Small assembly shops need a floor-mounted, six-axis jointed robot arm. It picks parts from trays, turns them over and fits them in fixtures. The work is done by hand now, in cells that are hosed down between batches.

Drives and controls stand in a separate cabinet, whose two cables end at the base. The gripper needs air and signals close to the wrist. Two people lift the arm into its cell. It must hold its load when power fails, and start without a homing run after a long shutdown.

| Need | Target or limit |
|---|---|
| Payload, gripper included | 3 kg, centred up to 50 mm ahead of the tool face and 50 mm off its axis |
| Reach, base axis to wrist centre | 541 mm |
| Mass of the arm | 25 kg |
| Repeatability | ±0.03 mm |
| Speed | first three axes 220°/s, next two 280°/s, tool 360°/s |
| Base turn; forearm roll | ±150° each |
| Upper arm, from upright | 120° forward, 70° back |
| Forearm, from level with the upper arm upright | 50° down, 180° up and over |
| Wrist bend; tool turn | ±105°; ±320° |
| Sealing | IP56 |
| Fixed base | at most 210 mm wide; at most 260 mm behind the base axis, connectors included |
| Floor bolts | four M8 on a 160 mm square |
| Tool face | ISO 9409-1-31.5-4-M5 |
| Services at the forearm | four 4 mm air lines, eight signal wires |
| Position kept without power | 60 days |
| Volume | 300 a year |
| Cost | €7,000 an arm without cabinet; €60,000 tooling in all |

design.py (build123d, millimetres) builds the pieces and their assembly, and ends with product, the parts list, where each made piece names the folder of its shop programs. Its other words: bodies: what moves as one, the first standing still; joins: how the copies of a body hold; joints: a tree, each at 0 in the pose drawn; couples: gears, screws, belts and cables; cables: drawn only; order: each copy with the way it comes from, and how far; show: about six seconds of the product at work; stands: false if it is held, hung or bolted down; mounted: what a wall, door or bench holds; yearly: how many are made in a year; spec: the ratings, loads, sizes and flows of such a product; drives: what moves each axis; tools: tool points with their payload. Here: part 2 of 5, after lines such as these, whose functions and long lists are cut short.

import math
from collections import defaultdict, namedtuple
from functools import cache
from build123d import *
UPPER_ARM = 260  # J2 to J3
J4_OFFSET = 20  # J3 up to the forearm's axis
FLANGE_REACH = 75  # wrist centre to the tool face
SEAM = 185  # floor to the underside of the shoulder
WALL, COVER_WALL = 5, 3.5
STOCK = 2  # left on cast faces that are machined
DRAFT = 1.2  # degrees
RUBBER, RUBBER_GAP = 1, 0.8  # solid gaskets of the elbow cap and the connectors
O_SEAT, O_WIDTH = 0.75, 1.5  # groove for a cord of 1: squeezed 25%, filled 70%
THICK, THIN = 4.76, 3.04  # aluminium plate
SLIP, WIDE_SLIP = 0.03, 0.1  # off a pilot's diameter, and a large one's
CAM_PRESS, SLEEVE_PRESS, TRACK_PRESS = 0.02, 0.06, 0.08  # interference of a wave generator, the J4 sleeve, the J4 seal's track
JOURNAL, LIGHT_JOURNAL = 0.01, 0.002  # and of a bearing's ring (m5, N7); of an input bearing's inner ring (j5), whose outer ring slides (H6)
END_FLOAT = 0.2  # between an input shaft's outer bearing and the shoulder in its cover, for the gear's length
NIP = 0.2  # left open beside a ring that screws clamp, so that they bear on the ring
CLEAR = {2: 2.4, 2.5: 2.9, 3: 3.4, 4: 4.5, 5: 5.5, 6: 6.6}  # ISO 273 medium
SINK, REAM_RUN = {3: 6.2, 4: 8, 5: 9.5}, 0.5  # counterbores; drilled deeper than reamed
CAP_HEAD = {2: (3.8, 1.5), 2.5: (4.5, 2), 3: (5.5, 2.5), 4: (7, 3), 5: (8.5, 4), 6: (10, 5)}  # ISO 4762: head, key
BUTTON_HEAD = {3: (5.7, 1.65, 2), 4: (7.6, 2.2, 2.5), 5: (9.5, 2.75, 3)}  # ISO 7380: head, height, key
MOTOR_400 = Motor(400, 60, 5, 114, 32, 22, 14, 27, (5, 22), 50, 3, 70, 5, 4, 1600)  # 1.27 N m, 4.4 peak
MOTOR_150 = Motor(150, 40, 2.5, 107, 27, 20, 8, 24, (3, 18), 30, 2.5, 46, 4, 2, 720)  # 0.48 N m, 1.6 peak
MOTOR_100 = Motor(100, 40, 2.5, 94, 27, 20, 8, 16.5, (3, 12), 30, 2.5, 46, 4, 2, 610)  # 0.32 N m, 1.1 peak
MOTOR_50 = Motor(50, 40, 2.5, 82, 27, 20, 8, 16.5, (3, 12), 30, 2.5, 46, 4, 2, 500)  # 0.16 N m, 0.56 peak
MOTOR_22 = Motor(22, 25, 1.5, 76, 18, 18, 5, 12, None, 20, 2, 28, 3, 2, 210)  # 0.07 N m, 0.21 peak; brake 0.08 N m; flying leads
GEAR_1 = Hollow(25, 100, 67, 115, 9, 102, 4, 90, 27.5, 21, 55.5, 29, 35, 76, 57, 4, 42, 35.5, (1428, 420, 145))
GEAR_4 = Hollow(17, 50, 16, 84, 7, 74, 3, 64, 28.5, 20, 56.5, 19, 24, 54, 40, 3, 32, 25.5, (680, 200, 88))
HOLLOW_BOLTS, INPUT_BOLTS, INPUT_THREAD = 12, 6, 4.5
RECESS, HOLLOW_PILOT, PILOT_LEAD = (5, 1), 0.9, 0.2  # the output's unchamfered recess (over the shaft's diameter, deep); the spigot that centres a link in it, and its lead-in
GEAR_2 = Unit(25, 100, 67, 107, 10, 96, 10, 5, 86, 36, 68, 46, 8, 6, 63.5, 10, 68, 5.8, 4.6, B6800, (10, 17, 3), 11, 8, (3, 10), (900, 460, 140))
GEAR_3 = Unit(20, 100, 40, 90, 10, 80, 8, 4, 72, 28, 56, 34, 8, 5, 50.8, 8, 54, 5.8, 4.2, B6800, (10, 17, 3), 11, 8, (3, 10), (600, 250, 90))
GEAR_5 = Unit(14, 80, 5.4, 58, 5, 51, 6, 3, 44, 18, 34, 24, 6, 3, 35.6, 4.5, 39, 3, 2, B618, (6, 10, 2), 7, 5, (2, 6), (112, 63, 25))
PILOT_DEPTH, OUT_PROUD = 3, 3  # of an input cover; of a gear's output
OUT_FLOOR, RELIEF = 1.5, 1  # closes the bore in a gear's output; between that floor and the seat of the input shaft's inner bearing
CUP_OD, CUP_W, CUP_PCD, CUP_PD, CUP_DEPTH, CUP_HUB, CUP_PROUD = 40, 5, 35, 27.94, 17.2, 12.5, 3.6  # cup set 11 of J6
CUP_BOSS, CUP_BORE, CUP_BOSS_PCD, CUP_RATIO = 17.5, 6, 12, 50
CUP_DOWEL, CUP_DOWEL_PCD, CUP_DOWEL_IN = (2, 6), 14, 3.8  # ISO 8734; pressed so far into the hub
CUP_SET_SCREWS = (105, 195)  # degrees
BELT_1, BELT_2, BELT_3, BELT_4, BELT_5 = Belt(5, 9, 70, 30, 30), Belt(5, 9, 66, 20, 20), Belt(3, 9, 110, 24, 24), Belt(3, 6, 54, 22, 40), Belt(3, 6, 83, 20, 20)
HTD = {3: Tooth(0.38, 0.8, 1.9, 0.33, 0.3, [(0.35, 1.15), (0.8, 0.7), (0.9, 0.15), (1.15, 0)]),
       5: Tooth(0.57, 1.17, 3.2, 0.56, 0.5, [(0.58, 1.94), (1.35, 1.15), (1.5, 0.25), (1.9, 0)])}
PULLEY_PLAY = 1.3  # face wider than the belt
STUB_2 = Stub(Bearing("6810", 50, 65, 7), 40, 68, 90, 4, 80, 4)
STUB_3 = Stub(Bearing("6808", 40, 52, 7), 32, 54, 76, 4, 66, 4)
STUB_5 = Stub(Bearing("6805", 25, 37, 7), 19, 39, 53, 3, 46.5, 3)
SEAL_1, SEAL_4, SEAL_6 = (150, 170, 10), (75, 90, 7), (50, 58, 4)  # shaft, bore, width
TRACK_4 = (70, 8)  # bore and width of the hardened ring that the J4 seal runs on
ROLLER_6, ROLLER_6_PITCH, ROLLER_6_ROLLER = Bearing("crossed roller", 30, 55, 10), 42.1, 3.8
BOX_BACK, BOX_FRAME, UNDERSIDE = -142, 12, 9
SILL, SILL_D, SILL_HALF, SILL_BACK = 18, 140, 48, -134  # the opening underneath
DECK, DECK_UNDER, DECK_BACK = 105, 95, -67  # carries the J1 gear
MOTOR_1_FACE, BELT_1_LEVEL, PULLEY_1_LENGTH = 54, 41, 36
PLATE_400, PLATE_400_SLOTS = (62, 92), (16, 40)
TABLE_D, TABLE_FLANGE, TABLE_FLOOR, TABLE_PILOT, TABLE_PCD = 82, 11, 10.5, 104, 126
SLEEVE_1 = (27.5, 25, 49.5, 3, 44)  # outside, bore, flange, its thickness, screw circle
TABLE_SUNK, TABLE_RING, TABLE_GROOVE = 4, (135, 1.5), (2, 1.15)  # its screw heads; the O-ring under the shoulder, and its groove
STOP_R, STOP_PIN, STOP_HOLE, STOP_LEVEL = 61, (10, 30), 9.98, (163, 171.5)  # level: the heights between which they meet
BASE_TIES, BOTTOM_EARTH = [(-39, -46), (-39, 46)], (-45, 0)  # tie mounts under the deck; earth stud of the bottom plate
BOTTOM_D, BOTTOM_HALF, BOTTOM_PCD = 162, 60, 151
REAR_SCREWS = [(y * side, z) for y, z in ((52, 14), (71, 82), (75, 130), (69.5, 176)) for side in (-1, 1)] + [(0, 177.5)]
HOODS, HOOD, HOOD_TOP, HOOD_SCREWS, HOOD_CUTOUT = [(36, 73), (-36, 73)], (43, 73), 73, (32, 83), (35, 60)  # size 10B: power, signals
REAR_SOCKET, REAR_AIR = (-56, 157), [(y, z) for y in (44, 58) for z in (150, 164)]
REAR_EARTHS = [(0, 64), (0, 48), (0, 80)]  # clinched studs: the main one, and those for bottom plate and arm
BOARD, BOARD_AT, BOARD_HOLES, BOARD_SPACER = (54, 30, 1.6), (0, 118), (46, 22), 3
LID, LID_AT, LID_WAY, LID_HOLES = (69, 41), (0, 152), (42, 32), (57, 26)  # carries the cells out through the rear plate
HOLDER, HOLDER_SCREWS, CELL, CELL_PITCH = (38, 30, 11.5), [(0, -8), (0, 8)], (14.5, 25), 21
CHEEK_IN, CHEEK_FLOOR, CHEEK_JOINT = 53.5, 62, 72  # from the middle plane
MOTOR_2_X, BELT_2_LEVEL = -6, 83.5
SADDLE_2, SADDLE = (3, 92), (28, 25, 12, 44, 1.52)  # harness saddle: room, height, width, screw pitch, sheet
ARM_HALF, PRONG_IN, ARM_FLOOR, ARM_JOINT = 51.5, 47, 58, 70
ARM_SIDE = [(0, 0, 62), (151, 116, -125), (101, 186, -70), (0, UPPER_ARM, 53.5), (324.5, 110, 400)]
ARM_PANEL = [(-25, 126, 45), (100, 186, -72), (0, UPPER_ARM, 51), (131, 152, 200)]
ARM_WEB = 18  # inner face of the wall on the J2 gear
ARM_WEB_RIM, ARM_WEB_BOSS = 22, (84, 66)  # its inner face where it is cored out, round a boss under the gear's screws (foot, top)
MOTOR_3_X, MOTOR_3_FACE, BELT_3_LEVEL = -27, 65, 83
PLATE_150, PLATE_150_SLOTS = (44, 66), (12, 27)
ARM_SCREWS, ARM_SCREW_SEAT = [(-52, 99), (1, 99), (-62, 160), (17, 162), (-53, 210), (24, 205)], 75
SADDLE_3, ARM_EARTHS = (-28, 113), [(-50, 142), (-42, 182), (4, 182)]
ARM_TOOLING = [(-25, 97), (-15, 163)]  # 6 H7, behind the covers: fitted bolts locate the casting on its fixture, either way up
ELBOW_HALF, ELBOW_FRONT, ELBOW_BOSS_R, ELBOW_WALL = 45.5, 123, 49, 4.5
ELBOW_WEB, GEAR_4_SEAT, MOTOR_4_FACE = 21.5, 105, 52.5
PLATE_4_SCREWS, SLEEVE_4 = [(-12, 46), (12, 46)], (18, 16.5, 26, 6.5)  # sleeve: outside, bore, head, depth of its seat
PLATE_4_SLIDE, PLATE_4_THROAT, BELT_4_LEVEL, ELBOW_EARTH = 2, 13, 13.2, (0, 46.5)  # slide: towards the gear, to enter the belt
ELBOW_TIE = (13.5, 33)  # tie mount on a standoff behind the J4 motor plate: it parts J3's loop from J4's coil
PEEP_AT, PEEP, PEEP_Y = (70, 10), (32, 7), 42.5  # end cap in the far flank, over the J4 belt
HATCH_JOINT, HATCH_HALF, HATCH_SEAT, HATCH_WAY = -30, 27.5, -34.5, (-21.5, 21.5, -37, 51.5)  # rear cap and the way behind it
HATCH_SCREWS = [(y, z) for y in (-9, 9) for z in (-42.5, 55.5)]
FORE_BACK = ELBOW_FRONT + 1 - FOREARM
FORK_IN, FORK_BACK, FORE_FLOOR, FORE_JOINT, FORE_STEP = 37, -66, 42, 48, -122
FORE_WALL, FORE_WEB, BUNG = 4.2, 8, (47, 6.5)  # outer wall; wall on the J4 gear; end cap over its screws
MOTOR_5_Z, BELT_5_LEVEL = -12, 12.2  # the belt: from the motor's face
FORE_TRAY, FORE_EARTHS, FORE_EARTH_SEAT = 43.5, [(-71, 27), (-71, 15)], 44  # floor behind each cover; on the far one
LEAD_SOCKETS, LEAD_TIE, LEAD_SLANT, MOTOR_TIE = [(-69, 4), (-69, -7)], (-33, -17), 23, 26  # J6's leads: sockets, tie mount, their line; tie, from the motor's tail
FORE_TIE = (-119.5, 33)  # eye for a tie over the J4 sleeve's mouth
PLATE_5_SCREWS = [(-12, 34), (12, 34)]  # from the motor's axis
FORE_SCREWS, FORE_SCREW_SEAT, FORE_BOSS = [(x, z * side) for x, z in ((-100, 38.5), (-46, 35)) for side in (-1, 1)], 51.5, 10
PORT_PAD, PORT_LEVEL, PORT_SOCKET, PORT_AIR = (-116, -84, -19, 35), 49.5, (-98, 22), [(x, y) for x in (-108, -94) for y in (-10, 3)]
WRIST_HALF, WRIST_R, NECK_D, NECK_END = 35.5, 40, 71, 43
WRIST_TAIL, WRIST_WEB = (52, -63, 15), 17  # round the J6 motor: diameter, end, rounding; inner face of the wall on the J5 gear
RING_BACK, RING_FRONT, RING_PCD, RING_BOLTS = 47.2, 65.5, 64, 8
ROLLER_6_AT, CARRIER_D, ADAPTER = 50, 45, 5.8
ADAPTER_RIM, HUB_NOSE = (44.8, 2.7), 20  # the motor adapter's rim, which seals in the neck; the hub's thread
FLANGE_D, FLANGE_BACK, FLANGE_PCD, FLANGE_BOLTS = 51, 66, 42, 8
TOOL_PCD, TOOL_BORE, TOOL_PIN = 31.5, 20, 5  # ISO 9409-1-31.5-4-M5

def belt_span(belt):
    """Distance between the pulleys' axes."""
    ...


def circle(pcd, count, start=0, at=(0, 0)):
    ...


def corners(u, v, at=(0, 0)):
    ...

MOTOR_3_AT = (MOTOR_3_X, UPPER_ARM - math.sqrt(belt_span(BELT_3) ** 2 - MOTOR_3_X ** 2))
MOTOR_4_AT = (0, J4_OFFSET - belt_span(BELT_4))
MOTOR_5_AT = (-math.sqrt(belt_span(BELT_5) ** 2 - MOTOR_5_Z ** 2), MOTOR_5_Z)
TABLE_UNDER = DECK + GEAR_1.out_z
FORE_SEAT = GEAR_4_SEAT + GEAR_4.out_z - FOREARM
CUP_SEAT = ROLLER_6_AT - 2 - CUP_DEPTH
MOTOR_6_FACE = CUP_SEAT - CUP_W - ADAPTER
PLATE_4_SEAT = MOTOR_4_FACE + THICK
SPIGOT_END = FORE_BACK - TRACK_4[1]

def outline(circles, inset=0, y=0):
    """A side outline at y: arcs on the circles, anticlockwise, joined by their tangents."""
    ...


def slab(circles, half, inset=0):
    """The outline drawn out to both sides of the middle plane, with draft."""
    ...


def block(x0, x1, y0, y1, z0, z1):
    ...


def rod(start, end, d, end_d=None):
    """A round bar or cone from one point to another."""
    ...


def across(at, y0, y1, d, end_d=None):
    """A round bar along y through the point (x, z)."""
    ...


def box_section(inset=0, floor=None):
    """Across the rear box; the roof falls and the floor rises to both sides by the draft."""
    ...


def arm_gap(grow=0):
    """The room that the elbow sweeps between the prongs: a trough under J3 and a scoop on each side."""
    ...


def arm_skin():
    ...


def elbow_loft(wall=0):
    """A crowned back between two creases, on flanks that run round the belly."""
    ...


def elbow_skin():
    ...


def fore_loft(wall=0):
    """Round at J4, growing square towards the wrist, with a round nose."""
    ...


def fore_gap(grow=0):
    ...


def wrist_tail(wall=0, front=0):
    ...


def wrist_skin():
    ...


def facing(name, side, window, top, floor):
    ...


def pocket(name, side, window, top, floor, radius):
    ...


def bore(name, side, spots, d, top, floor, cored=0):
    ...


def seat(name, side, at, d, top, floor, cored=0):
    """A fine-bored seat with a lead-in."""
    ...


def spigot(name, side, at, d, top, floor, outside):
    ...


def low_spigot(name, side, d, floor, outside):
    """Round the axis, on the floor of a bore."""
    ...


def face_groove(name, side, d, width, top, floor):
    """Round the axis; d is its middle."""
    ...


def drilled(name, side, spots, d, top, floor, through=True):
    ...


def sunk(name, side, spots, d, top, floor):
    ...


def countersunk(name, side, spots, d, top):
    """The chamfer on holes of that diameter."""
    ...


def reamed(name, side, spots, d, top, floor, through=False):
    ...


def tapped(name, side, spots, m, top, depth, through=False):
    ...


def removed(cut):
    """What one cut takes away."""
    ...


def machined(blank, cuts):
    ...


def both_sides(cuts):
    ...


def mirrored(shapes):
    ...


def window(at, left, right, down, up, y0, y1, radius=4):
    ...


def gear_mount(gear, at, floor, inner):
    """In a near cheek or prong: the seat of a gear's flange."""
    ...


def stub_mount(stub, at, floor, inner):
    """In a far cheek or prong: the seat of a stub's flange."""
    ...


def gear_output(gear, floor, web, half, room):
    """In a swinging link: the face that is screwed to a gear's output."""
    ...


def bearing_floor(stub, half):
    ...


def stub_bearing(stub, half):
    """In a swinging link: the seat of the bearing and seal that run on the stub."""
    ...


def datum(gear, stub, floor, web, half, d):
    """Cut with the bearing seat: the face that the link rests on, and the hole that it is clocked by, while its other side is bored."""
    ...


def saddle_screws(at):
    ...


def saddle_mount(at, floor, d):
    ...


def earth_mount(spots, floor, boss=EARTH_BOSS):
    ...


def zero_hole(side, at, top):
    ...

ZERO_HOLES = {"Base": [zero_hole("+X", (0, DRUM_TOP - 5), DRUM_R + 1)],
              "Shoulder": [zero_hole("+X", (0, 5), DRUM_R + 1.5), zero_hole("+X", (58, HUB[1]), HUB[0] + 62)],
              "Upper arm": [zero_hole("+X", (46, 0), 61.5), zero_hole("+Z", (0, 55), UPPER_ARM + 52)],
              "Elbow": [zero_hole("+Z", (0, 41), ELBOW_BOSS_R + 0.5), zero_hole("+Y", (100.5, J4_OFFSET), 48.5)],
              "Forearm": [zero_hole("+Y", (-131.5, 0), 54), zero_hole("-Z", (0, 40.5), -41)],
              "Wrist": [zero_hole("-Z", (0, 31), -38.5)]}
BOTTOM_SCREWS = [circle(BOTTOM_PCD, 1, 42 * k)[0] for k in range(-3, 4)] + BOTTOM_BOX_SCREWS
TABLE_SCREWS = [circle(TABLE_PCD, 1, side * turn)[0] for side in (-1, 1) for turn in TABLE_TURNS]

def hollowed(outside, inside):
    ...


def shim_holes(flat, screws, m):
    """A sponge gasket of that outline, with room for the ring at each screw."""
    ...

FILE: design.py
# ================================================================ upper arm
PLATE_3_SCREWS = corners(*PLATE_150_SLOTS[::-1], MOTOR_3_AT)
ELBOW_AT = (0, UPPER_ARM)


@cache
def arm_core():
    face, half = -CHEEK_FLOOR + GEAR_2.reach, MOTOR_150.frame / 2 + 1.5
    with BuildPart() as tray:  # behind each cover
        add(Solid.make_loft([outline(ARM_PANEL, WALL + 0.4, y) for y in (ARM_HALF + 2, ARM_JOINT + 8)]))
        add([across(at, ARM_HALF, ARM_JOINT + 10, 11) for at in ARM_SCREWS], mode=Mode.SUBTRACT)
        add(across(ELBOW_AT, ARM_HALF, ARM_FLOOR + STOCK, GEAR_3.od + 4), mode=Mode.SUBTRACT)
    with BuildPart() as core:
        add(slab(ARM_SIDE, ARM_HALF - WALL, WALL))
        add(arm_gap(WALL), mode=Mode.SUBTRACT)
        add(across((0, 0), -ARM_HALF, -ARM_WEB_RIM, 120), mode=Mode.SUBTRACT)  # cup round the J2 gear
        add(across((0, 0), -ARM_WEB_RIM, -ARM_WEB + 1.5, *ARM_WEB_BOSS), mode=Mode.SUBTRACT)
        add(across((0, 0), bearing_floor(STUB_2, ARM_HALF) - 4, ARM_HALF, STUB_2.bearing.od + 12), mode=Mode.SUBTRACT)
        add(mirrored([tray.part]))
        add([across(at, -MOTOR_3_FACE - STOCK, -ARM_HALF, 11) for at in PLATE_3_SCREWS], mode=Mode.SUBTRACT)
        add([across(at, ARM_HALF, ARM_FLOOR + STOCK, 14) for at in (*saddle_screws(SADDLE_3), *ARM_EARTHS)], mode=Mode.SUBTRACT)
        add(across((56, 0), 41, ARM_HALF, 10), mode=Mode.SUBTRACT)  # behind J2's zero hole
        add(window(MOTOR_3_AT, half, half, half, half, -ARM_JOINT, -ARM_HALF + 8))
        add(window(MOTOR_3_AT, 0, half + 16, 16, 16, ARM_HALF - 8, ARM_FLOOR))  # way to the motor's plugs
        add(window(MOTOR_3_AT, 15, 13, 45, 16, ARM_HALF - 8, ARM_FLOOR, 6))  # harness way
        add(across((0, 0), -ARM_HALF - 1, face - OUT_PROUD - 1, 110))
        add(across((0, 0), 30, ARM_HALF + 3, STUB_2.bearing.od - 8))
        add(across(ELBOW_AT, -ARM_JOINT, -PRONG_IN + 1, GEAR_3.body - 2 * STOCK))
        add(across(ELBOW_AT, PRONG_IN - 1, ARM_JOINT, STUB_3.pilot - 2 * STOCK))
    return core.part


@cache
def arm_casting():
    return arm_skin() - arm_gap() - arm_core()


ARM_TOOLING_CUTS = [reamed("tooling holes", "-Y", ARM_TOOLING, 6, -ARM_HALF - 2.5, WALL + 1 - ARM_HALF, True), reamed("tooling hole", "+Y", ARM_TOOLING[1:], 6, ARM_HALF + 2.5, ARM_HALF - WALL - 1, True)]
ARM_CUTS = [
    *both_sides([facing("cover joint", "+Y", (-76, 57, 75, 317), ARM_JOINT + STOCK, ARM_JOINT), tapped("cover screws", "+Y", ARM_SCREWS, 3, ARM_JOINT, 7)]),
    *gear_output(GEAR_2, CHEEK_FLOOR, ARM_WEB, 30, GEAR_2.body + 6), *gear_mount(GEAR_3, ELBOW_AT, ARM_FLOOR, PRONG_IN),
    sunk("motor plate posts", "-Y", PLATE_3_SCREWS, 13, -MOTOR_3_FACE - STOCK - 1, -MOTOR_3_FACE),
    tapped("motor plate screws", "-Y", PLATE_3_SCREWS, 4, -MOTOR_3_FACE, 8),
    *stub_bearing(STUB_2, ARM_HALF), bore("screw seat", "+Y", [(0, 0)], GEAR_2.out_pcd + 12, -ARM_WEB + STOCK, -ARM_WEB),
    *stub_mount(STUB_3, ELBOW_AT, ARM_FLOOR, PRONG_IN), *saddle_mount(SADDLE_3, ARM_FLOOR, 16), *earth_mount(ARM_EARTHS, ARM_FLOOR)]


@cache
def make_upper_arm():
    return machined(arm_casting(), ARM_TOOLING_CUTS + ARM_CUTS + ZERO_HOLES["Upper arm"])


# ================================================================ elbow
ROLL_AT = (0, J4_OFFSET)
GEAR_4_SCREWS = circle(GEAR_4.pcd, HOLLOW_BOLTS, 0, ROLL_AT)
ELBOW_SCREW_SEAT = -ELBOW_WEB - 5


def along(x0, x1, d, z=0, end_d=None):
    return rod((x0, 0, z), (x1, 0, z), d, end_d)


@cache
def elbow_core():
    face = -ARM_FLOOR + GEAR_3.reach
    with BuildPart() as core:
        add(elbow_loft(ELBOW_WALL))
        add(block(GEAR_4_SEAT - 9, 140, -60, 60, -60, 90), mode=Mode.SUBTRACT)  # bulkhead for the J4 gear
        add(across((0, 0), -50, -ELBOW_WEB, GEAR_3.body + 14), mode=Mode.SUBTRACT)
        add(across((0, 0), bearing_floor(STUB_3, ELBOW_HALF) - 3, 50, STUB_3.bearing.od + 11), mode=Mode.SUBTRACT)
        add(block(PLATE_4_SEAT - STOCK, PLATE_4_SEAT + 7, -50, 50, 41.5, 90), mode=Mode.SUBTRACT)  # rib for the motor plate
        add(block(-70, HATCH_JOINT + 9, -60, 60, -70, 90), mode=Mode.SUBTRACT)  # frame for the cap
        add(removed(pocket("", "+X", HATCH_WAY, HATCH_JOINT + 14, -70, 3)))
        add(block(-70, HATCH_JOINT - STOCK, -HATCH_HALF + STOCK, HATCH_HALF - STOCK, -70, 90))
        add([along(GEAR_4_SEAT - 10, ELBOW_FRONT + 5, GEAR_4.body - 2 * STOCK, J4_OFFSET), along(GEAR_4_SEAT + STOCK, ELBOW_FRONT + 5, GEAR_4.od - 2, J4_OFFSET)])
        add(across((0, 0), -ELBOW_HALF - 1, face - OUT_PROUD - 1, GEAR_3.body))
        add(across(PEEP_AT, PEEP_Y - PEEP[1] - 1.5, 50, PEEP[0] + 9), mode=Mode.SUBTRACT)  # boss for the end cap
        add(across(PEEP_AT, 30, 52, PEEP[0] - 2 * STOCK))
        add(across((0, 0), 25, ELBOW_HALF + 3, STUB_3.bearing.od - 8))
    return core.part


@cache
def elbow_casting():
    return elbow_skin() - elbow_core()


ELBOW_CUTS = [
    *datum(GEAR_3, STUB_3, ARM_FLOOR, ELBOW_WEB, ELBOW_HALF, 2 * ELBOW_BOSS_R + 2), *stub_bearing(STUB_3, ELBOW_HALF),
    *gear_output(GEAR_3, ARM_FLOOR, ELBOW_WEB, ELBOW_HALF, GEAR_3.body + 3),
    sunk("screw seats", "+Y", circle(GEAR_3.out_pcd, GEAR_3.out_bolts, 180 / GEAR_3.out_bolts), SINK[GEAR_3.out_bolt], -ELBOW_WEB + 1, ELBOW_SCREW_SEAT),
    seat("end cap bore", "+Y", PEEP_AT, PEEP[0], 48, PEEP_Y - PEEP[1], PEEP[0] - 2 * STOCK),
    facing("front", "+X", (-55, 55, -35, 75), ELBOW_FRONT + STOCK, ELBOW_FRONT),
    seat("seal bore", "+X", ROLL_AT, SEAL_4[1], ELBOW_FRONT, ELBOW_FRONT - SEAL_4[2], GEAR_4.od - 2),
    bore("flange seat", "+X", [ROLL_AT], GEAR_4.od + 1.5, ELBOW_FRONT - SEAL_4[2], GEAR_4_SEAT, GEAR_4.body - 2 * STOCK),
    seat("gear bore", "+X", ROLL_AT, GEAR_4.body, GEAR_4_SEAT, GEAR_4_SEAT - 10, GEAR_4.body - 2 * STOCK),
    tapped("gear screws", "+X", GEAR_4_SCREWS, GEAR_4.bolt, GEAR_4_SEAT, 6),
    pocket("motor plate seat", "-X", (-21, 21, 28, HATCH_WAY[3]), PLATE_4_SEAT - STOCK - 0.5, PLATE_4_SEAT, 10),
    tapped("motor plate screws", "-X", PLATE_4_SCREWS, 3, PLATE_4_SEAT, 8, True), tapped("earth screw", "-X", [ELBOW_EARTH], 4, PLATE_4_SEAT, 8, True),
    pocket("cap joint", "-X", (-HATCH_HALF, HATCH_HALF, -62, 78), -59, HATCH_JOINT, 10),
    tapped("cap screws", "-X", HATCH_SCREWS, 3, HATCH_JOINT, 5.5)]


@cache
def make_elbow():
    return machined(elbow_casting(), ELBOW_CUTS + ZERO_HOLES["Elbow"])


@cache
def hatch_form():
    joint = Plane.YZ.offset(HATCH_JOINT + 1)
    with BuildPart() as room:
        with BuildSketch(joint.offset(1)):
            with Locations((0, (HATCH_WAY[2] + HATCH_WAY[3]) / 2)):
                RectangleRounded(2 * HATCH_WAY[1] + 2, HATCH_WAY[3] - HATCH_WAY[2], 3)
        extrude(amount=-32, taper=2)
        add(elbow_loft(COVER_WALL), mode=Mode.INTERSECT)
    with BuildPart() as hatch:
        with BuildSketch(joint):
            Rectangle(2 * HATCH_HALF - 0.8, 160)
        extrude(amount=-32, taper=DRAFT)
        add(elbow_loft(), mode=Mode.INTERSECT)
    return hatch.part, room.part


HATCH_CUTS = [facing("joint face", "+X", (-31, 31, -56, 68), HATCH_JOINT + 1, HATCH_JOINT - RUBBER_GAP),
              drilled("screw holes", "+X", HATCH_SCREWS, CLEAR[3], HATCH_JOINT - RUBBER_GAP, HATCH_SEAT - 1), sunk("screw seats", "-X", HATCH_SCREWS, SINK[3], -48, HATCH_SEAT)]


@cache
def make_elbow_cap():
    return machined(hollowed(*hatch_form()), HATCH_CUTS)


@cache
def make_elbow_gasket():
    with BuildPart() as piece:
        extrude(Plane.YZ.offset(HATCH_JOINT - RUBBER_GAP).to_local_coords(make_elbow_cap().faces().sort_by(Axis.X)[-1]), amount=RUBBER, dir=(0, 0, 1))
    return piece.part


# ================================================================ forearm
PLATE_5_AT = [(MOTOR_5_AT[0] + x, MOTOR_5_AT[1] + z) for x, z in PLATE_5_SCREWS]
FORE_OUT_SCREWS, FORE_MOUTH, FORE_CORED = circle(GEAR_4.out_pcd, HOLLOW_BOLTS), FORE_SEAT - HOLLOW_PILOT, SLEEVE_4[2] - 3


@cache
def fore_skin():
    with BuildPart() as fore:
        add(fore_loft())
        add(mirrored([Pos(FORE_STEP + STOCK, FORE_JOINT + STOCK) * Rot(0, 0, DRAFT) * block(0, 180, -10, 30, -70, 70) & block(-150, 60, FORE_JOINT + STOCK, 80, -70, 70)]), mode=Mode.SUBTRACT)
        add(along(SPIGOT_END - STOCK, FORE_BACK, TRACK_4[0] + 2 * STOCK))
    return fore.part


@cache
def fore_core(wall=FORE_WALL):
    half = MOTOR_50.frame / 2 + 1.2
    with BuildPart() as core:
        add(block(FORE_SEAT + FORE_WEB + 1, FORK_BACK - BUNG[1], -FORK_IN + 2, FORE_FLOOR - 2, -70, 70))  # holds the J5 motor
        add(mirrored([block(FORE_STEP + 6, 60, FORE_TRAY, 70, -70, 70)]))  # behind each cover
        add(block(FORE_STEP + 6, FORK_BACK - BUNG[1], 0, 60, -70, 70))
        add(fore_loft(wall), mode=Mode.INTERSECT)
        add([across(at, side * (FORK_IN - 1), side * 70, FORE_BOSS) for at in FORE_SCREWS for side in (-1, 1)], mode=Mode.SUBTRACT)
        add(block(*PORT_PAD, PORT_LEVEL - 6, 70), mode=Mode.SUBTRACT)
        add([across(at, FORK_IN - 10, FORE_EARTH_SEAT + STOCK, 11) for at in FORE_EARTHS], mode=Mode.SUBTRACT)
        add(block(FORE_SEAT, FORE_TIE[0] + 6, -6, -1, FORE_TIE[1] - 6.5, 70).cut(across(FORE_TIE, -7, 0, 6)), mode=Mode.SUBTRACT)
        add(window(MOTOR_5_AT, half, half, half, half, -FORE_JOINT, -FORK_IN + 4, 3))
        add([along(FORE_BACK - 14, FORE_MOUTH - 1.5, GEAR_4.body - 2), along(FORE_MOUTH - 3, FORE_SEAT + 12, FORE_CORED), along(FORK_BACK - 9, FORK_BACK + 1, BUNG[0] - 2 * STOCK)])
        add([across((0, 0), -FORE_JOINT, -FORK_IN + 1, GEAR_5.body - 2 * STOCK), across((0, 0), FORK_IN - 1, FORE_JOINT, STUB_5.pilot - 2 * STOCK)])
    return core.part


@cache
def fore_casting():
    return fore_skin() - fore_gap() - fore_core()

FORE_CUTS = [
    facing("spigot end", "-X", (-40, 40, -40, 40), SPIGOT_END - STOCK, SPIGOT_END),
    spigot("seat of the seal's track", "-X", (0, 0), TRACK_4[0], SPIGOT_END, FORE_BACK, 108),
    bore("room for the gear", "-X", [(0, 0)], GEAR_4.body + 1.5, SPIGOT_END, FORE_MOUTH, FORE_CORED),
    low_spigot("output pilot", "-X", GEAR_4.shaft + RECESS[0] - SLIP, FORE_SEAT, GEAR_4.body + 1.5),
    seat("sleeve seat", "-X", (0, 0), SLEEVE_4[2], FORE_MOUTH, FORE_SEAT + SLEEVE_4[3], FORE_CORED),
    drilled("output screws", "-X", FORE_OUT_SCREWS, CLEAR[GEAR_4.out_bolt], FORE_SEAT, FORE_SEAT + FORE_WEB + 2),
    seat("end cap bore", "+X", (0, 0), BUNG[0], FORK_BACK, FORK_BACK - BUNG[1] - 0.5, BUNG[0] - 2 * STOCK),
    bore("screw seat", "+X", [(0, 0)], BUNG[0] - 0.5, FORE_SEAT + FORE_WEB + 2, FORE_SEAT + FORE_WEB, FORE_CORED),
    *both_sides([pocket("cover joint", "+Y", (FORE_STEP, 60, -64, 64), 61, FORE_JOINT, 10), tapped("cover screws", "+Y", FORE_SCREWS, 3, FORE_JOINT, 6.5)]),
    *gear_mount(GEAR_5, (0, 0), FORE_FLOOR, FORK_IN),
    pocket("motor plate seat", "-Y", (MOTOR_5_AT[0] - 22, MOTOR_5_AT[0] + 22, MOTOR_5_Z - 21.5, MOTOR_5_Z + 40), -FORE_JOINT, -FORE_FLOOR, 3.5),
    tapped("motor plate screws", "-Y", PLATE_5_AT, 3, -FORE_FLOOR, 8, True),
    *stub_mount(STUB_5, (0, 0), FORE_FLOOR, FORK_IN), *earth_mount(FORE_EARTHS, FORE_EARTH_SEAT, 11),
    tapped("lead sockets", "+Y", LEAD_SOCKETS, 3, FORE_TRAY, 6.5), tapped("tie mount", "+Y", [LEAD_TIE], 4, FORE_TRAY, FORE_TRAY - FORK_IN + 1, True),
    pocket("flat for the user's ports", "+Z", PORT_PAD, 54, PORT_LEVEL, 5),
    tapped("air ports", "+Z", PORT_AIR, 5, PORT_LEVEL, 7, True), tapped("user socket", "+Z", [PORT_SOCKET], 16, PORT_LEVEL, 7, True)]


@cache
def make_forearm():
    return machined(fore_casting(), FORE_CUTS + ZERO_HOLES["Forearm"])


# ================================================================ wrist
RING_SCREWS = circle(RING_PCD, RING_BOLTS, 22.5)
WRIST_SCREW_SEAT, WRIST_EARTH = -WRIST_WEB - 3.2, circle(GEAR_5.out_pcd, 1, 120)[0]


@cache
def wrist_core():
    face = -FORE_FLOOR + GEAR_5.reach
    with BuildPart() as core:
        add(wrist_tail((WRIST_TAIL[0] - CARRIER_D + 3) / 2, NECK_END + 5))
        add(across((0, 0), -WRIST_WEB - 1, bearing_floor(STUB_5, WRIST_HALF) - 3, 2 * WRIST_R - 12) & block(-50, 18, -50, 50, -50, 50))
        add(block(-22, 15, -40, -WRIST_WEB, -50, 50), mode=Mode.SUBTRACT)
        add([across((0, 0), -WRIST_HALF - 1, face - OUT_PROUD - 1, GEAR_5.body - 1), across((0, 0), 15, WRIST_HALF + 3, STUB_5.bearing.od - 8)])
    return core.part


@cache
def wrist_casting():
    return wrist_skin() - wrist_core()


WRIST_CUTS = [
    *datum(GEAR_5, STUB_5, FORE_FLOOR, WRIST_WEB, WRIST_HALF, 2 * WRIST_R),
    *gear_output(GEAR_5, FORE_FLOOR, WRIST_WEB, WRIST_HALF, GEAR_5.body + 3),
    *stub_bearing(STUB_5, WRIST_HALF), tapped("earth screw", "-Y", [WRIST_EARTH], 4, GEAR_5.reach - FORE_FLOOR, FORE_FLOOR - GEAR_5.reach - WRIST_WEB + 0.5, True),
    sunk("screw seats", "+Y", circle(GEAR_5.out_pcd, GEAR_5.out_bolts, 180 / GEAR_5.out_bolts), SINK[3], -WRIST_WEB + 1, WRIST_SCREW_SEAT),
    facing("neck", "+X", (-40, 40, -40, 40), NECK_END + STOCK, NECK_END),
    seat("carrier bore", "+X", (0, 0), CARRIER_D, NECK_END, MOTOR_6_FACE - 0.2, CARRIER_D - 3),
    tapped("ring screws", "+X", RING_SCREWS, 3, NECK_END, 9)]


@cache
def make_wrist():
    return machined(wrist_casting(), WRIST_CUTS + ZERO_HOLES["Wrist"])


# ================================================================ turned pieces
def profile(outside, inside):
    """Half a section as (radius, z). Both lists run up the axis, as (diameter, z) or (diameter, z, chamfer)."""
    ring = [(Vector(p[0] / 2, p[1]), p[2] if len(p) > 2 else 0) for p in (*outside, *inside[::-1])]
    points = []
    for k, (p, c) in enumerate(ring):
        points += [p + (ring[j % len(ring)][0] - p).normalized() * c for j in (k - 1, k + 1)] if c else [p]
    return [(round(p.X, 4), round(p.Y, 4)) for p in points]


def turned(section, cuts=()):
    with BuildPart() as piece:
        with BuildSketch(Plane.XZ):
            with BuildLine():
                Polyline(*section, close=True)
            make_face()
        revolve(axis=Axis.Z)
    return machined(piece.part, cuts) if cuts else piece.part


def inner_ring(bearing):
    return round(bearing.d + 0.32 * (bearing.od - bearing.d), 1)


def ring_groove(fit, bore, z):
    """For an O-ring, round a pilot that goes into that bore; z is the groove's middle."""
    low, high, root = z - O_WIDTH / 2, z + O_WIDTH / 2, bore - 2 * O_SEAT
    return [(fit, low), (root, low), (root, high), (fit, high)]


PILOT_RING, COVER_RING = -2.25, -1.35  # middle of the groove, under a flange and under an input cover


def journal(bearing):
    return bearing.d + LIGHT_JOURNAL


def input_bearings(gear):
    """Where the two bearings of an input shaft begin, from the gear's seat: in the gear's output, and in the cover."""
    return OUT_FLOOR + RELIEF - gear.reach, gear.flange - PILOT_DEPTH - END_FLOAT


# turntable: from the J1 gear's output (z = 0) up to the shoulder
TABLE_H, TABLE_SPIGOT = SEAM - TABLE_UNDER, GEAR_1.shaft + RECESS[0] - SLIP
TABLE = profile([(TABLE_SPIGOT, -HOLLOW_PILOT, PILOT_LEAD), (TABLE_SPIGOT, 0), (TABLE_D, 0, 0.5), (TABLE_D, 22),
                 (TABLE_PILOT + 4, TABLE_H - TABLE_FLANGE), (SEAL_1[0], TABLE_H - TABLE_FLANGE, 1), (SEAL_1[0], TABLE_H, 0.5),
                 (TABLE_PILOT - WIDE_SLIP, TABLE_H), (TABLE_PILOT - WIDE_SLIP, TABLE_H + 3, 0.5)],
                [(GEAR_1.shaft + 2, -HOLLOW_PILOT), (GEAR_1.shaft + 2, TABLE_FLOOR, 0.5), (TABLE_D - 14, TABLE_FLOOR), (TABLE_D - 14, 22),
                 (TABLE_PILOT - 8, TABLE_H - 9), (TABLE_PILOT - 8, TABLE_H + 3, 1)])
SLEEVE_1_SCREWS = circle(SLEEVE_1[4], 3, 15)
TABLE_CUTS = [drilled("output screws", "-Z", circle(GEAR_1.out_pcd, HOLLOW_BOLTS), CLEAR[GEAR_1.out_bolt], 0, TABLE_FLOOR + 1),
              tapped("sleeve screws", "-Z", SLEEVE_1_SCREWS, 3, 0, TABLE_FLOOR + 1, True),
              sunk("screw seats", "-Z", TABLE_SCREWS, SINK[5], TABLE_H - TABLE_FLANGE, TABLE_H - TABLE_FLANGE + TABLE_SUNK),
              drilled("shoulder screws", "+Z", TABLE_SCREWS, CLEAR[5], TABLE_H, TABLE_H - TABLE_FLANGE - 1),
              face_groove("groove for the O-ring", "+Z", sum(TABLE_RING), TABLE_GROOVE[0], TABLE_H, TABLE_H - TABLE_GROOVE[1]),
              reamed("stop pin", "+Z", [(-STOP_R, 0)], STOP_HOLE, TABLE_H, TABLE_H - TABLE_FLANGE, True)]


@cache
def make_turntable():
    return turned(TABLE, TABLE_CUTS)


# sleeves: keep the harness off the spinning hollow shafts
SLEEVE_1_LENGTH = TABLE_UNDER + TABLE_FLOOR - (DECK + GEAR_1.out_z + 1 - GEAR_1.length - PULLEY_1_LENGTH - 6)  # ends 3 beyond the pulley's screw heads
J1_SLEEVE = profile([(SLEEVE_1[0], -SLEEVE_1_LENGTH, 0.3), (SLEEVE_1[0], -4), (GEAR_1.shaft + 1.8, -4, 0.5), (GEAR_1.shaft + 1.8, 0), (SLEEVE_1[2], 0), (SLEEVE_1[2], SLEEVE_1[3], 0.3)],
                    [(SLEEVE_1[1], -SLEEVE_1_LENGTH, 0.6), (SLEEVE_1[1], SLEEVE_1[3], 1.5)])
J1_SLEEVE_CUTS = [drilled("screw holes", "+Z", SLEEVE_1_SCREWS, CLEAR[3], SLEEVE_1[3], -1)]
SLEEVE_4_TAIL, SLEEVE_4_NECK = MOTOR_4_FACE - GEAR_4_SEAT - GEAR_4.out_z, 1.5  # from the J4 gear's output; it turns with the forearm
J4_SLEEVE = profile([(SLEEVE_4[0], SLEEVE_4_TAIL, 0.15), (SLEEVE_4[0], SLEEVE_4_NECK), (SLEEVE_4[2] + SLEEVE_PRESS, SLEEVE_4_NECK, 0.2), (SLEEVE_4[2] + SLEEVE_PRESS, SLEEVE_4[3], 0.4)],
                    [(SLEEVE_4[1], SLEEVE_4_TAIL, 0.3), (SLEEVE_4[1], SLEEVE_4[3], 3.5)])


@cache
def make_j1_sleeve():
    return turned(J1_SLEEVE, J1_SLEEVE_CUTS)


@cache
def make_j4_sleeve():
    return turned(J4_SLEEVE)


J4_TRACK = profile([(SEAL_4[0], 0, 0.8), (SEAL_4[0], TRACK_4[1], 0.2)], [(TRACK_4[0] - TRACK_PRESS, 0, 0.2), (TRACK_4[0] - TRACK_PRESS, TRACK_4[1], 0.5)])


@cache
def make_j4_seal_track():
    return turned(J4_TRACK)


def stub_parts(stub, floor, inner, half):
    """z = 0 on its seat in the cheek; the journal reaches in through seal and bearing."""
    tip, step, d = bearing_floor(stub, half) - floor, inner - floor + 0.5, stub.bearing.d + JOURNAL
    section = profile([(d, tip, 0.6), (d, step, 0.5), (stub.pilot - WIDE_SLIP, step, 0.5), *ring_groove(stub.pilot - WIDE_SLIP, stub.pilot, PILOT_RING),
                       (stub.pilot - WIDE_SLIP, 0), (stub.flange_d, 0), (stub.flange_d, stub.flange, 0.4)],
                      [(stub.bore, tip, 1), (stub.bore, stub.flange, 2)])
    return section, [drilled("screw holes", "+Z", circle(stub.pcd, 4, 45), CLEAR[stub.screw], stub.flange, -1)]


J2_STUB, J3_STUB, J5_STUB = stub_parts(STUB_2, CHEEK_FLOOR, CHEEK_IN, ARM_HALF), stub_parts(STUB_3, ARM_FLOOR, PRONG_IN, ELBOW_HALF), stub_parts(STUB_5, FORE_FLOOR, FORK_IN, WRIST_HALF)


@cache
def make_j2_stub():
    return turned(*J2_STUB)


@cache
def make_j3_stub():
    return turned(*J3_STUB)


@cache
def make_j5_stub():
    return turned(*J5_STUB)


def input_cover_parts(gear):
    """z = 0 on the gear's flange. Its pilot carries an O-ring, its middle slides over the input shaft's outer bearing and holds its lip seal."""
    pilot, step, fit = gear.pilot - SLIP, gear.bearing.w - PILOT_DEPTH, gear.bearing.od
    section = profile([(pilot, -PILOT_DEPTH, 0.3), *ring_groove(pilot, gear.pilot, COVER_RING), (pilot, 0), (gear.od + 1, 0), (gear.od + 1, gear.cover, 0.3)],
                      [(fit, -PILOT_DEPTH, 0.4), (fit, step), (gear.seal[1], step), (gear.seal[1], gear.cover, 0.3)])
    holes = circle(gear.pcd, gear.bolts, 180 / gear.bolts)
    return section, [sunk("screw seats", "+Z", holes, SINK[gear.bolt], gear.cover, gear.cover - gear.sunk), drilled("screw holes", "+Z", holes, CLEAR[gear.bolt], gear.cover - gear.sunk, -0.5)]


@cache
def make_j2_input_cover():
    return turned(*input_cover_parts(GEAR_2))


@cache
def make_j3_input_cover():
    return turned(*input_cover_parts(GEAR_3))


@cache
def make_j5_input_cover():
    return turned(*input_cover_parts(GEAR_5))


# a side drive: gear, belt, and the belt's middle above the gear's seat
SIDE_2, SIDE_3, SIDE_5 = (GEAR_2, BELT_2, BELT_2_LEVEL - CHEEK_FLOOR), (GEAR_3, BELT_3, BELT_3_LEVEL - ARM_FLOOR), (GEAR_5, BELT_5, BELT_5_LEVEL)


def spline_top(gear):
    return gear.flange - PILOT_DEPTH - 1


def keyways(gear, belt, level):
    """Floor radius and middle of the two keys, DIN 6885: under the wave generator and under the pulley."""
    deep = 0.6 * gear.key[0]
    return [(gear.seat / 2 - deep, spline_top(gear) - 0.5 - gear.key[1] / 2), (gear.end / 2 - deep, level + 0.2)]


def keyseat(key, floor, middle):
    w, length = key
    return pocket("keyway", "+X", (-w / 2, w / 2, middle - length / 2, middle + length / 2), floor + 0.6 * w, floor, w / 2 - 0.001)


def input_shaft_parts(gear, belt, level):
    """z = 0 on the gear's seat: inner journal, seat of the wave generator, collar, journal for the outer bearing and the seal, seat of the pulley."""
    d, half, (low, collar) = journal(gear.bearing), (belt.width + PULLEY_PLAY) / 2, input_bearings(gear)
    start, shoulder, top, end = low + 0.5, low + gear.bearing.w, spline_top(gear), level + half + 1
    waist, cam, cam_start = gear.seat - 0.1, gear.seat + CAM_PRESS, top - gear.key[1] - 1
    section = profile([(d, start, 0.4), (d, shoulder), (waist, shoulder, 0.1), (waist, cam_start - 0.5), (cam, cam_start), (cam, top), (inner_ring(gear.bearing), top), (inner_ring(gear.bearing), collar),
                       (d, collar), (d, level - half, 0.03 * gear.bearing.d), (gear.end - JOURNAL, level - half), (gear.end - JOURNAL, end, 0.3)], [(0, start), (0, end)])
    return section, [keyseat(gear.key, *way) for way in keyways(gear, belt, level)]


@cache
def make_j2_input_shaft():
    return turned(*input_shaft_parts(*SIDE_2))


@cache
def make_j3_input_shaft():
    return turned(*input_shaft_parts(*SIDE_3))


@cache
def make_j5_input_shaft():
    return turned(*input_shaft_parts(*SIDE_5))


def pulley_d(belt, teeth):
    return round(teeth * belt.pitch / math.pi - 2 * HTD[belt.pitch].land, 2)


def grooves(belt, teeth):
    return circle(pulley_d(belt, teeth) - 2 * HTD[belt.pitch].sunk, teeth)


def pulley_teeth(belt, teeth):
    """The HTD form: round grooves, and a radius on both corners of every tooth."""
    form, r = HTD[belt.pitch], pulley_d(belt, teeth) / 2
    with BuildSketch() as wheel:
        Circle(r)
        with PolarLocations(r - form.sunk, teeth):
            Circle(form.groove / 2, mode=Mode.SUBTRACT)
        fillet(wheel.vertices(), form.tip)
    return wheel.sketch


HOLLOW_1, HOLLOW_4 = (GEAR_1, BELT_1, PULLEY_1_LENGTH, 11), (GEAR_4, BELT_4, 8, 7.7)  # gear, belt, length, toothed length
PULLEY_RIM = 3  # on the diameter, behind the teeth: guides the belt


def hollow_pulley_parts(gear, belt, length, toothed):
    """The blank and its holes; z = 0 on the end of the gear's hollow input shaft, which its collar centres on."""
    d = pulley_d(belt, belt.gear) + PULLEY_RIM
    return (profile([(d, -length), (d, 3, 0.3)], [(gear.bore, -length, 0.3), (gear.bore, 0), (gear.in_d, 0), (gear.in_d, 3, 0.4)]),
            [drilled("grooves", "-Z", grooves(belt, belt.gear), HTD[belt.pitch].groove, -length, toothed - length, False),
             drilled("screw holes", "-Z", circle(gear.in_pcd, INPUT_BOLTS), 3.2, -length, 0.1)])


def hollow_pulley(gear, belt, length, toothed):
    with BuildPart() as pulley:
        add(turned(*hollow_pulley_parts(gear, belt, length, toothed)))
        with BuildSketch(Plane.XY.offset(-length)):
            Circle(pulley_d(belt, belt.gear))
            add(pulley_teeth(belt, belt.gear), mode=Mode.SUBTRACT)
        extrude(amount=toothed, mode=Mode.SUBTRACT)
    return pulley.part


@cache
def make_j1_pulley():
    return hollow_pulley(*HOLLOW_1)


@cache
def make_j4_pulley():
    return hollow_pulley(*HOLLOW_4)


# the J6 stack
ROLLER_6_FRONT = ROLLER_6_AT + ROLLER_6.w
CUP_SCREWS, CUP_BOSS_SCREWS, FLANGE_SCREWS = circle(CUP_PCD, 6, 30), circle(CUP_BOSS_PCD, 6), circle(FLANGE_PCD, FLANGE_BOLTS, 22.5)
CUP_DOWELS, NUT_HOLES = circle(CUP_DOWEL_PCD, 2, 90), circle(24.5, 2)
ROLLER_6_SEAT, WRIST_RING, CARRIER_RING = ROLLER_6.od - JOURNAL, 56, NECK_END - 3  # O-rings: bore of the ring's, place of the carrier's
CARRIER_FACE, CLAMP_FRONT = RING_BACK - NIP, ROLLER_6_AT + 3  # the ring's screws squeeze the split outer ring; the clamp disc, a ring nut, the inner one
RING = (profile([(NECK_D, RING_BACK, 0.3), (NECK_D, RING_FRONT, 0.8)],
                [(ROLLER_6_SEAT, RING_BACK, 0.4), (ROLLER_6_SEAT, ROLLER_6_FRONT),
                 (SEAL_6[0] + 1, ROLLER_6_FRONT), (SEAL_6[0] + 1, RING_FRONT - SEAL_6[2]), (SEAL_6[1], RING_FRONT - SEAL_6[2]), (SEAL_6[1], RING_FRONT, 0.3)]),
        [drilled("screw holes", "+Z", RING_SCREWS, CLEAR[3], RING_FRONT, RING_BACK), zero_hole("+Z", circle(RING_PCD, 1, 90)[0], RING_FRONT)])
CARRIER = (profile([(CARRIER_D - SLIP, MOTOR_6_FACE + 3, 0.5), *ring_groove(CARRIER_D - SLIP, CARRIER_D, CARRIER_RING), (CARRIER_D - SLIP, NECK_END), (NECK_D - 0.6, NECK_END),
                    (NECK_D - 0.6, CARRIER_FACE, 0.3), (ROLLER_6.od - SLIP, CARRIER_FACE), (ROLLER_6.od - SLIP, ROLLER_6_AT, 0.3)],
                   [(CUP_OD, MOTOR_6_FACE + 3, 0.4), (CUP_OD, CUP_SEAT), (CUP_PD + 2, CUP_SEAT), (CUP_PD + 2, NECK_END + 2, 0.5), (37, NECK_END + 2), (37, ROLLER_6_AT - 0.6), (47, ROLLER_6_AT - 0.6), (47, ROLLER_6_AT)]),
           [drilled("screw holes", "+Z", RING_SCREWS, CLEAR[3], CARRIER_FACE, NECK_END), tapped("gear screws", "-Z", CUP_SCREWS, 2.5, CUP_SEAT, 6.5),
            face_groove("groove for the O-ring", "+Z", WRIST_RING + 1, 1.6, CARRIER_FACE, RING_BACK - O_SEAT)])
MOTOR_6_SCREWS = circle(MOTOR_22.pcd, 2, 45)
# O-rings round the adapter's rim and the motor's pilot, and the motor's shaft seal, keep the gear's grease out of the motor's bay
RIM_RING, PILOT_SEAT = MOTOR_6_FACE + ADAPTER_RIM[1] / 2, MOTOR_22.pilot + 2.6
ADAPTER_6 = (profile([(ADAPTER_RIM[0], MOTOR_6_FACE, 0.3), *ring_groove(ADAPTER_RIM[0], CARRIER_D, RIM_RING), (ADAPTER_RIM[0], MOTOR_6_FACE + ADAPTER_RIM[1]),
                      (CUP_OD - SLIP, MOTOR_6_FACE + ADAPTER_RIM[1]), (CUP_OD - SLIP, MOTOR_6_FACE + ADAPTER, 0.3)],
                     [(PILOT_SEAT, MOTOR_6_FACE), (PILOT_SEAT, MOTOR_6_FACE + O_SEAT), (MOTOR_22.pilot, MOTOR_6_FACE + O_SEAT, 0.2), (MOTOR_22.pilot, MOTOR_6_FACE + ADAPTER - 1.2),
                      (CUP_PD + 1, MOTOR_6_FACE + ADAPTER - 1.2), (CUP_PD + 1, MOTOR_6_FACE + ADAPTER)]),
             [drilled("gear screws", "+Z", CUP_SCREWS, CLEAR[2.5], MOTOR_6_FACE + ADAPTER, MOTOR_6_FACE), sunk("motor screw seats", "+Z", MOTOR_6_SCREWS, SINK[3], MOTOR_6_FACE + ADAPTER, MOTOR_6_FACE + 2),
              drilled("motor screws", "+Z", MOTOR_6_SCREWS, CLEAR[3], MOTOR_6_FACE + 2, MOTOR_6_FACE)])
KEY_WAYS_LEVEL, KEY_WAYS_D = CUP_SEAT - CUP_W - CUP_PROUD / 2, 2.2  # through the adapter, to the wave generator's set screws
CUP_FACE = CUP_SEAT + CUP_DEPTH
HUB_SEAT, NOSE_RELIEF, CUP_ROOM = CLAMP_FRONT + NIP, (18.8, 1.5), 0.8  # the flexspline is screwed and pinned straight to the hub's nose
NOSE_THREAD, NUT_THREAD = (CUP_FACE, HUB_SEAT - NOSE_RELIEF[1]), (CUP_FACE + CUP_ROOM, CLAMP_FRONT)
HUB_6 = (profile([(CUP_BORE - SLIP, CUP_FACE - 2, 0.3), (CUP_BORE - SLIP, CUP_FACE), (HUB_NOSE, CUP_FACE, 0.5), (HUB_NOSE, NOSE_THREAD[1]), (NOSE_RELIEF[0], NOSE_THREAD[1]), (NOSE_RELIEF[0], HUB_SEAT),
                  (HUB_NOSE, HUB_SEAT), (ROLLER_6.d + JOURNAL, HUB_SEAT, 0.5), (ROLLER_6.d + JOURNAL, ROLLER_6_FRONT), (36, ROLLER_6_FRONT), (36, ROLLER_6_FRONT + 0.6),
                  (SEAL_6[0], ROLLER_6_FRONT + 0.6, 0.6), (SEAL_6[0], FLANGE_BACK, 0.3), (TOOL_BORE - SLIP, FLANGE_BACK), (TOOL_BORE - SLIP, FLANGE_BACK + 2.5, 0.4)], [(0, CUP_FACE - 2), (0, FLANGE_BACK + 2.5)]),
         [tapped("flexspline screws", "-Z", CUP_BOSS_SCREWS, 3, CUP_FACE, 7), reamed("flexspline dowels", "-Z", CUP_DOWELS, CUP_DOWEL[0], CUP_FACE, CUP_FACE + CUP_DOWEL_IN + 0.5),
          tapped("flange screws", "+Z", FLANGE_SCREWS, 3, FLANGE_BACK, FLANGE_BACK - ROLLER_6_FRONT, True)])
CLAMP_6 = (profile([(35, CUP_FACE, 0.3), (35, ROLLER_6_AT, 0.3), (ROLLER_6.d - 0.4, ROLLER_6_AT), (ROLLER_6.d - 0.4, CLAMP_FRONT, 0.3)],
                   [(CUP_PD + 0.5, CUP_FACE), (CUP_PD - 1.5, NUT_THREAD[0]), (HUB_NOSE, NUT_THREAD[0], 0.2), (HUB_NOSE, CLAMP_FRONT, 0.2)]),
           [drilled("holes for a pin spanner", "+Z", NUT_HOLES, 2.5, CLAMP_FRONT, CUP_FACE)])
TOOL_SCREWS, TOOL_PIN_AT, FLANGE_SINK = circle(TOOL_PCD, 4, 45), circle(TOOL_PCD, 1, 90), 6
FLANGE = (profile([(FLANGE_D, FLANGE_BACK, 0.3), (FLANGE_D, FLANGE_REACH, 0.5)], [(TOOL_BORE, FLANGE_BACK, 0.4), (TOOL_BORE, FLANGE_REACH, 1.5)]),
          [sunk("screw seats", "+Z", FLANGE_SCREWS, FLANGE_SINK, FLANGE_REACH, FLANGE_REACH - 3.2), drilled("screw holes", "+Z", FLANGE_SCREWS, CLEAR[3], FLANGE_REACH - 3.2, FLANGE_BACK),
           tapped("tool screws", "+Z", TOOL_SCREWS, 5, FLANGE_REACH, FLANGE_REACH - FLANGE_BACK, True), reamed("tool pin", "+Z", TOOL_PIN_AT, TOOL_PIN, FLANGE_REACH, FLANGE_BACK, True),
           countersunk("screw seats", "+Z", FLANGE_SCREWS, FLANGE_SINK, FLANGE_REACH), countersunk("tool screws and pin", "+Z", TOOL_SCREWS + TOOL_PIN_AT, TOOL_PIN, FLANGE_REACH)])


@cache
def make_wrist_ring():
    return turned(*RING)


@cache
def make_j6_gear_carrier():
    return turned(*CARRIER)


@cache
def make_j6_motor_adapter():
    with BuildPart() as adapter:
        add(turned(*ADAPTER_6))
        add([rod((0, 0, KEY_WAYS_LEVEL), (*circle(CUP_OD + 2, 1, turn)[0], KEY_WAYS_LEVEL), KEY_WAYS_D) for turn in CUP_SET_SCREWS], mode=Mode.SUBTRACT)
    return adapter.part


@cache
def make_j6_hub():
    return turned(*HUB_6)


@cache
def make_j6_clamp_disc():
    return turned(*CLAMP_6)


@cache
def make_tool_flange():
    return turned(*FLANGE)


def motor_screws(motor):
    return circle(motor.pcd, motor.screws, 45)


def motor_plate(motor, thickness, box, slots, screw, turn, nose=4.5):
    """Carries a motor by its pilot; slides on its slots to tension the belt."""
    with BuildPart() as plate:
        with BuildSketch() as flat:
            with Locations(((box[0] + box[1]) / 2, 0)):
                Rectangle(box[1] - box[0], box[2])
            fillet(flat.vertices().group_by(Axis.X)[0], 4.5)
            fillet(flat.vertices().group_by(Axis.X)[-1], nose)
            Circle(motor.pilot / 2, mode=Mode.SUBTRACT)
            with Locations(*motor_screws(motor)):
                Circle(CLEAR[motor.screw] / 2, mode=Mode.SUBTRACT)
            with Locations(*slots):
                SlotCenterToCenter(2, CLEAR[screw], turn, mode=Mode.SUBTRACT)
        extrude(amount=thickness)
    return plate.part


@cache
def make_large_motor_plate():
    return motor_plate(MOTOR_400, THICK, (-PLATE_400[1] / 2, PLATE_400[1] / 2, PLATE_400[0]), corners(*PLATE_400_SLOTS[::-1]), 5, 90)


@cache
def make_j3_motor_plate():
    return motor_plate(MOTOR_150, THIN, (-PLATE_150[1] / 2, PLATE_150[1] / 2, PLATE_150[0]), corners(*PLATE_150_SLOTS[::-1]), 4, 90)


PLATE_4_CUTS = [tapped("tie mount", "+Z", [(ELBOW_TIE[1] - MOTOR_4_AT[1], -ELBOW_TIE[0])], 4, THICK, THICK, True)]


def j4_plate_blank():
    """A fork: drawn back off the sleeve, it lets the harness out through its throat."""
    end, sleeve = HATCH_WAY[3] - PLATE_4_SLIDE - 0.2 - MOTOR_4_AT[1], belt_span(BELT_4)
    with BuildPart() as plate:
        add(motor_plate(MOTOR_100, THICK, (-20.5, end, 41), [], 3, 0, nose=10))
        with BuildSketch():
            with Locations((sleeve - 0.5, 0)):
                SlotCenterToCenter(PLATE_4_SLIDE + 1, SLEEVE_4[0] + 1)
            with Locations((end, 0)):
                Rectangle(2 * (end - sleeve), PLATE_4_THROAT)
            for y, z in PLATE_4_SCREWS:
                SlotCenterPoint((end, y), (z - MOTOR_4_AT[1] - PLATE_4_SLIDE, y), CLEAR[3])
        extrude(amount=THICK, mode=Mode.SUBTRACT)
    return plate.part


@cache
def make_j4_motor_plate():
    return machined(j4_plate_blank(), PLATE_4_CUTS)


@cache
def make_j5_motor_plate():
    return motor_plate(MOTOR_50, THIN, (-20.5, 38.5, 41), [(z, x) for x, z in PLATE_5_SCREWS], 3, 90)


def bottom_outline():
    with BuildSketch() as sketch:
        Circle(BOTTOM_D / 2)
        with Locations((BOX_BACK / 2, 0)):
            RectangleRounded(-BOX_BACK, 2 * BOTTOM_HALF, 5)
        with Locations(*BOTTOM_SCREWS):
            Circle(CLEAR[4] / 2, mode=Mode.SUBTRACT)
    return sketch.sketch

@cache
def make_bottom_plate():
    with BuildPart() as plate:
        extrude(bottom_outline(), amount=THIN)
        with Locations(BOTTOM_EARTH):
            Hole(2)  # for a self-clinching stud
    return plate.part


@cache
def make_bottom_gasket():
    with BuildSketch() as flat:
        add(bottom_outline())
        Circle(SILL_D / 2, mode=Mode.SUBTRACT)
        with Locations((SILL_BACK / 2, 0)):
            Rectangle(-SILL_BACK, 2 * SILL_HALF, mode=Mode.SUBTRACT)
    return shim_holes(flat.sketch, BOTTOM_SCREWS, 4)


def rear_outline():
    with BuildSketch() as sketch:
        add(box_section())
        with Locations((0, UNDERSIDE)):
            Rectangle(200, 20, align=(Align.CENTER, Align.MAX), mode=Mode.SUBTRACT)
        with Locations(*REAR_SCREWS):
            Circle(CLEAR[4] / 2, mode=Mode.SUBTRACT)
    return sketch.sketch


HOOD_SCREW_SPOTS = [at for hood in HOODS for at in corners(HOOD_SCREWS[0] / 2, HOOD_SCREWS[1] / 2, hood)]
BOARD_SCREWS = corners(BOARD_HOLES[0] / 2, BOARD_HOLES[1] / 2, BOARD_AT)
LID_SCREWS = corners(LID_HOLES[0] / 2, LID_HOLES[1] / 2)
REAR_PLATE_CUTS = [tapped("connectors and lid", "+Z", HOOD_SCREW_SPOTS + corners(LID_HOLES[0] / 2, LID_HOLES[1] / 2, LID_AT), 4, THICK, THICK, True), tapped("board", "+Z", BOARD_SCREWS, 3, THICK, THICK, True),
                   tapped("air ports", "+Z", REAR_AIR, 5, THICK, THICK, True), tapped("user socket", "+Z", [REAR_SOCKET], 16, THICK, THICK, True)]


def rear_plate_blank():
    """x and y are the robot's y and z; z = 0 is the outside."""
    with BuildPart() as plate:
        with BuildSketch():
            add(rear_outline())
            with Locations(*HOODS):
                RectangleRounded(*HOOD_CUTOUT, 3, mode=Mode.SUBTRACT)
            with Locations(LID_AT):
                RectangleRounded(*LID_WAY, 1.5, mode=Mode.SUBTRACT)
            with Locations(*REAR_EARTHS):
                Circle(2, mode=Mode.SUBTRACT)  # for self-clinching studs
        extrude(amount=THICK)
    return plate.part


@cache
def make_rear_plate():
    return machined(rear_plate_blank(), REAR_PLATE_CUTS)


@cache
def make_rear_gasket():
    with BuildSketch() as flat:
        add(rear_outline())
        add(box_section(BOX_FRAME, SILL + 4), mode=Mode.SUBTRACT)
    return shim_holes(flat.sketch, REAR_SCREWS, 4)


LID_CUTS = [tapped("battery holder", "+Z", HOLDER_SCREWS, 3, THICK, THICK, True)]


def lid_outline():
    with BuildSketch() as sketch:
        RectangleRounded(*LID, 5)
        with Locations(*LID_SCREWS):
            Circle(CLEAR[4] / 2, mode=Mode.SUBTRACT)
    return sketch.sketch


@cache
def make_battery_lid():
    with BuildPart() as lid:
        extrude(lid_outline(), amount=THICK)
    return machined(lid.part, LID_CUTS)


@cache
def make_battery_gasket():
    with BuildSketch() as flat:
        add(lid_outline())
        RectangleRounded(*LID_WAY, 1.5, mode=Mode.SUBTRACT)
    return shim_holes(flat.sketch, LID_SCREWS, 4)


SADDLE_FOOT = 4.5  # beyond each screw


@cache
def make_harness_saddle():
    """A hat section over the harness; its feet lie on z = 0."""
    room, height, width, pitch, t = SADDLE
    x, end = room / 2 + t / 2, pitch / 2 + SADDLE_FOOT
    with BuildPart() as saddle:
        with BuildSketch(Plane.XZ):
            with BuildLine():
                FilletPolyline((-end, t / 2), (-x, t / 2), (-x, height + t / 2), (x, height + t / 2), (x, t / 2), (end, t / 2), radius=1.5 * t)
            trace(line_width=t)
        extrude(amount=width / 2, both=True)
        with Locations(*saddle_screws((0, 0))):
            Cylinder(CLEAR[3] / 2, 4 * t, mode=Mode.SUBTRACT)
    return saddle.part


@cache
def make_battery_board():
    with BuildPart() as board:
        with BuildSketch():
            Rectangle(*BOARD[:2])
            with GridLocations(*BOARD_HOLES, 2, 2):
                Circle(1.6, mode=Mode.SUBTRACT)
        extrude(amount=BOARD[2])
    return board.part


# ================================================================ bought parts
UP = (Align.CENTER, Align.CENTER, Align.MIN)


def holed(part, spots, d, z0, z1):
    with BuildPart() as piece:
        add(part)
        add([rod((x, y, z0), (x, y, z1), d) for x, y in spots], mode=Mode.SUBTRACT)
    return piece.part


@cache
def make_tube(od, d, length, edge=0):
    return turned(profile([(od, 0, edge), (od, length, edge)], [(d, 0), (d, length)]))


@cache
def make_screw(standard, m, length):
    tip = [(m, -length, 0.12 * m), (m, 0)]
    if standard == "ISO4762":
        (head, key), top = CAP_HEAD[m], m
        shape = [*tip, (head, 0), (head, top, 0.1 * m)]
    elif standard == "ISO7380":
        head, top, key = BUTTON_HEAD[m]
        shape = [*tip, (head, 0), (head, 0.15 * top), (0.88 * head, 0.45 * top), (0.45 * head, top)]
    else:
        shape, top, key = tip, 0, m / 2
    with BuildPart() as screw:
        add(turned(profile(shape, [(0, -length), (0, top)])))
        with BuildSketch(Plane.XY.offset(top)):
            RegularPolygon(key / 2, 6, major_radius=False)
        extrude(amount=-0.5 * m, mode=Mode.SUBTRACT)
    return screw.part


def make_inner_ring(bearing):
    return make_tube(inner_ring(bearing), bearing.d, bearing.w)
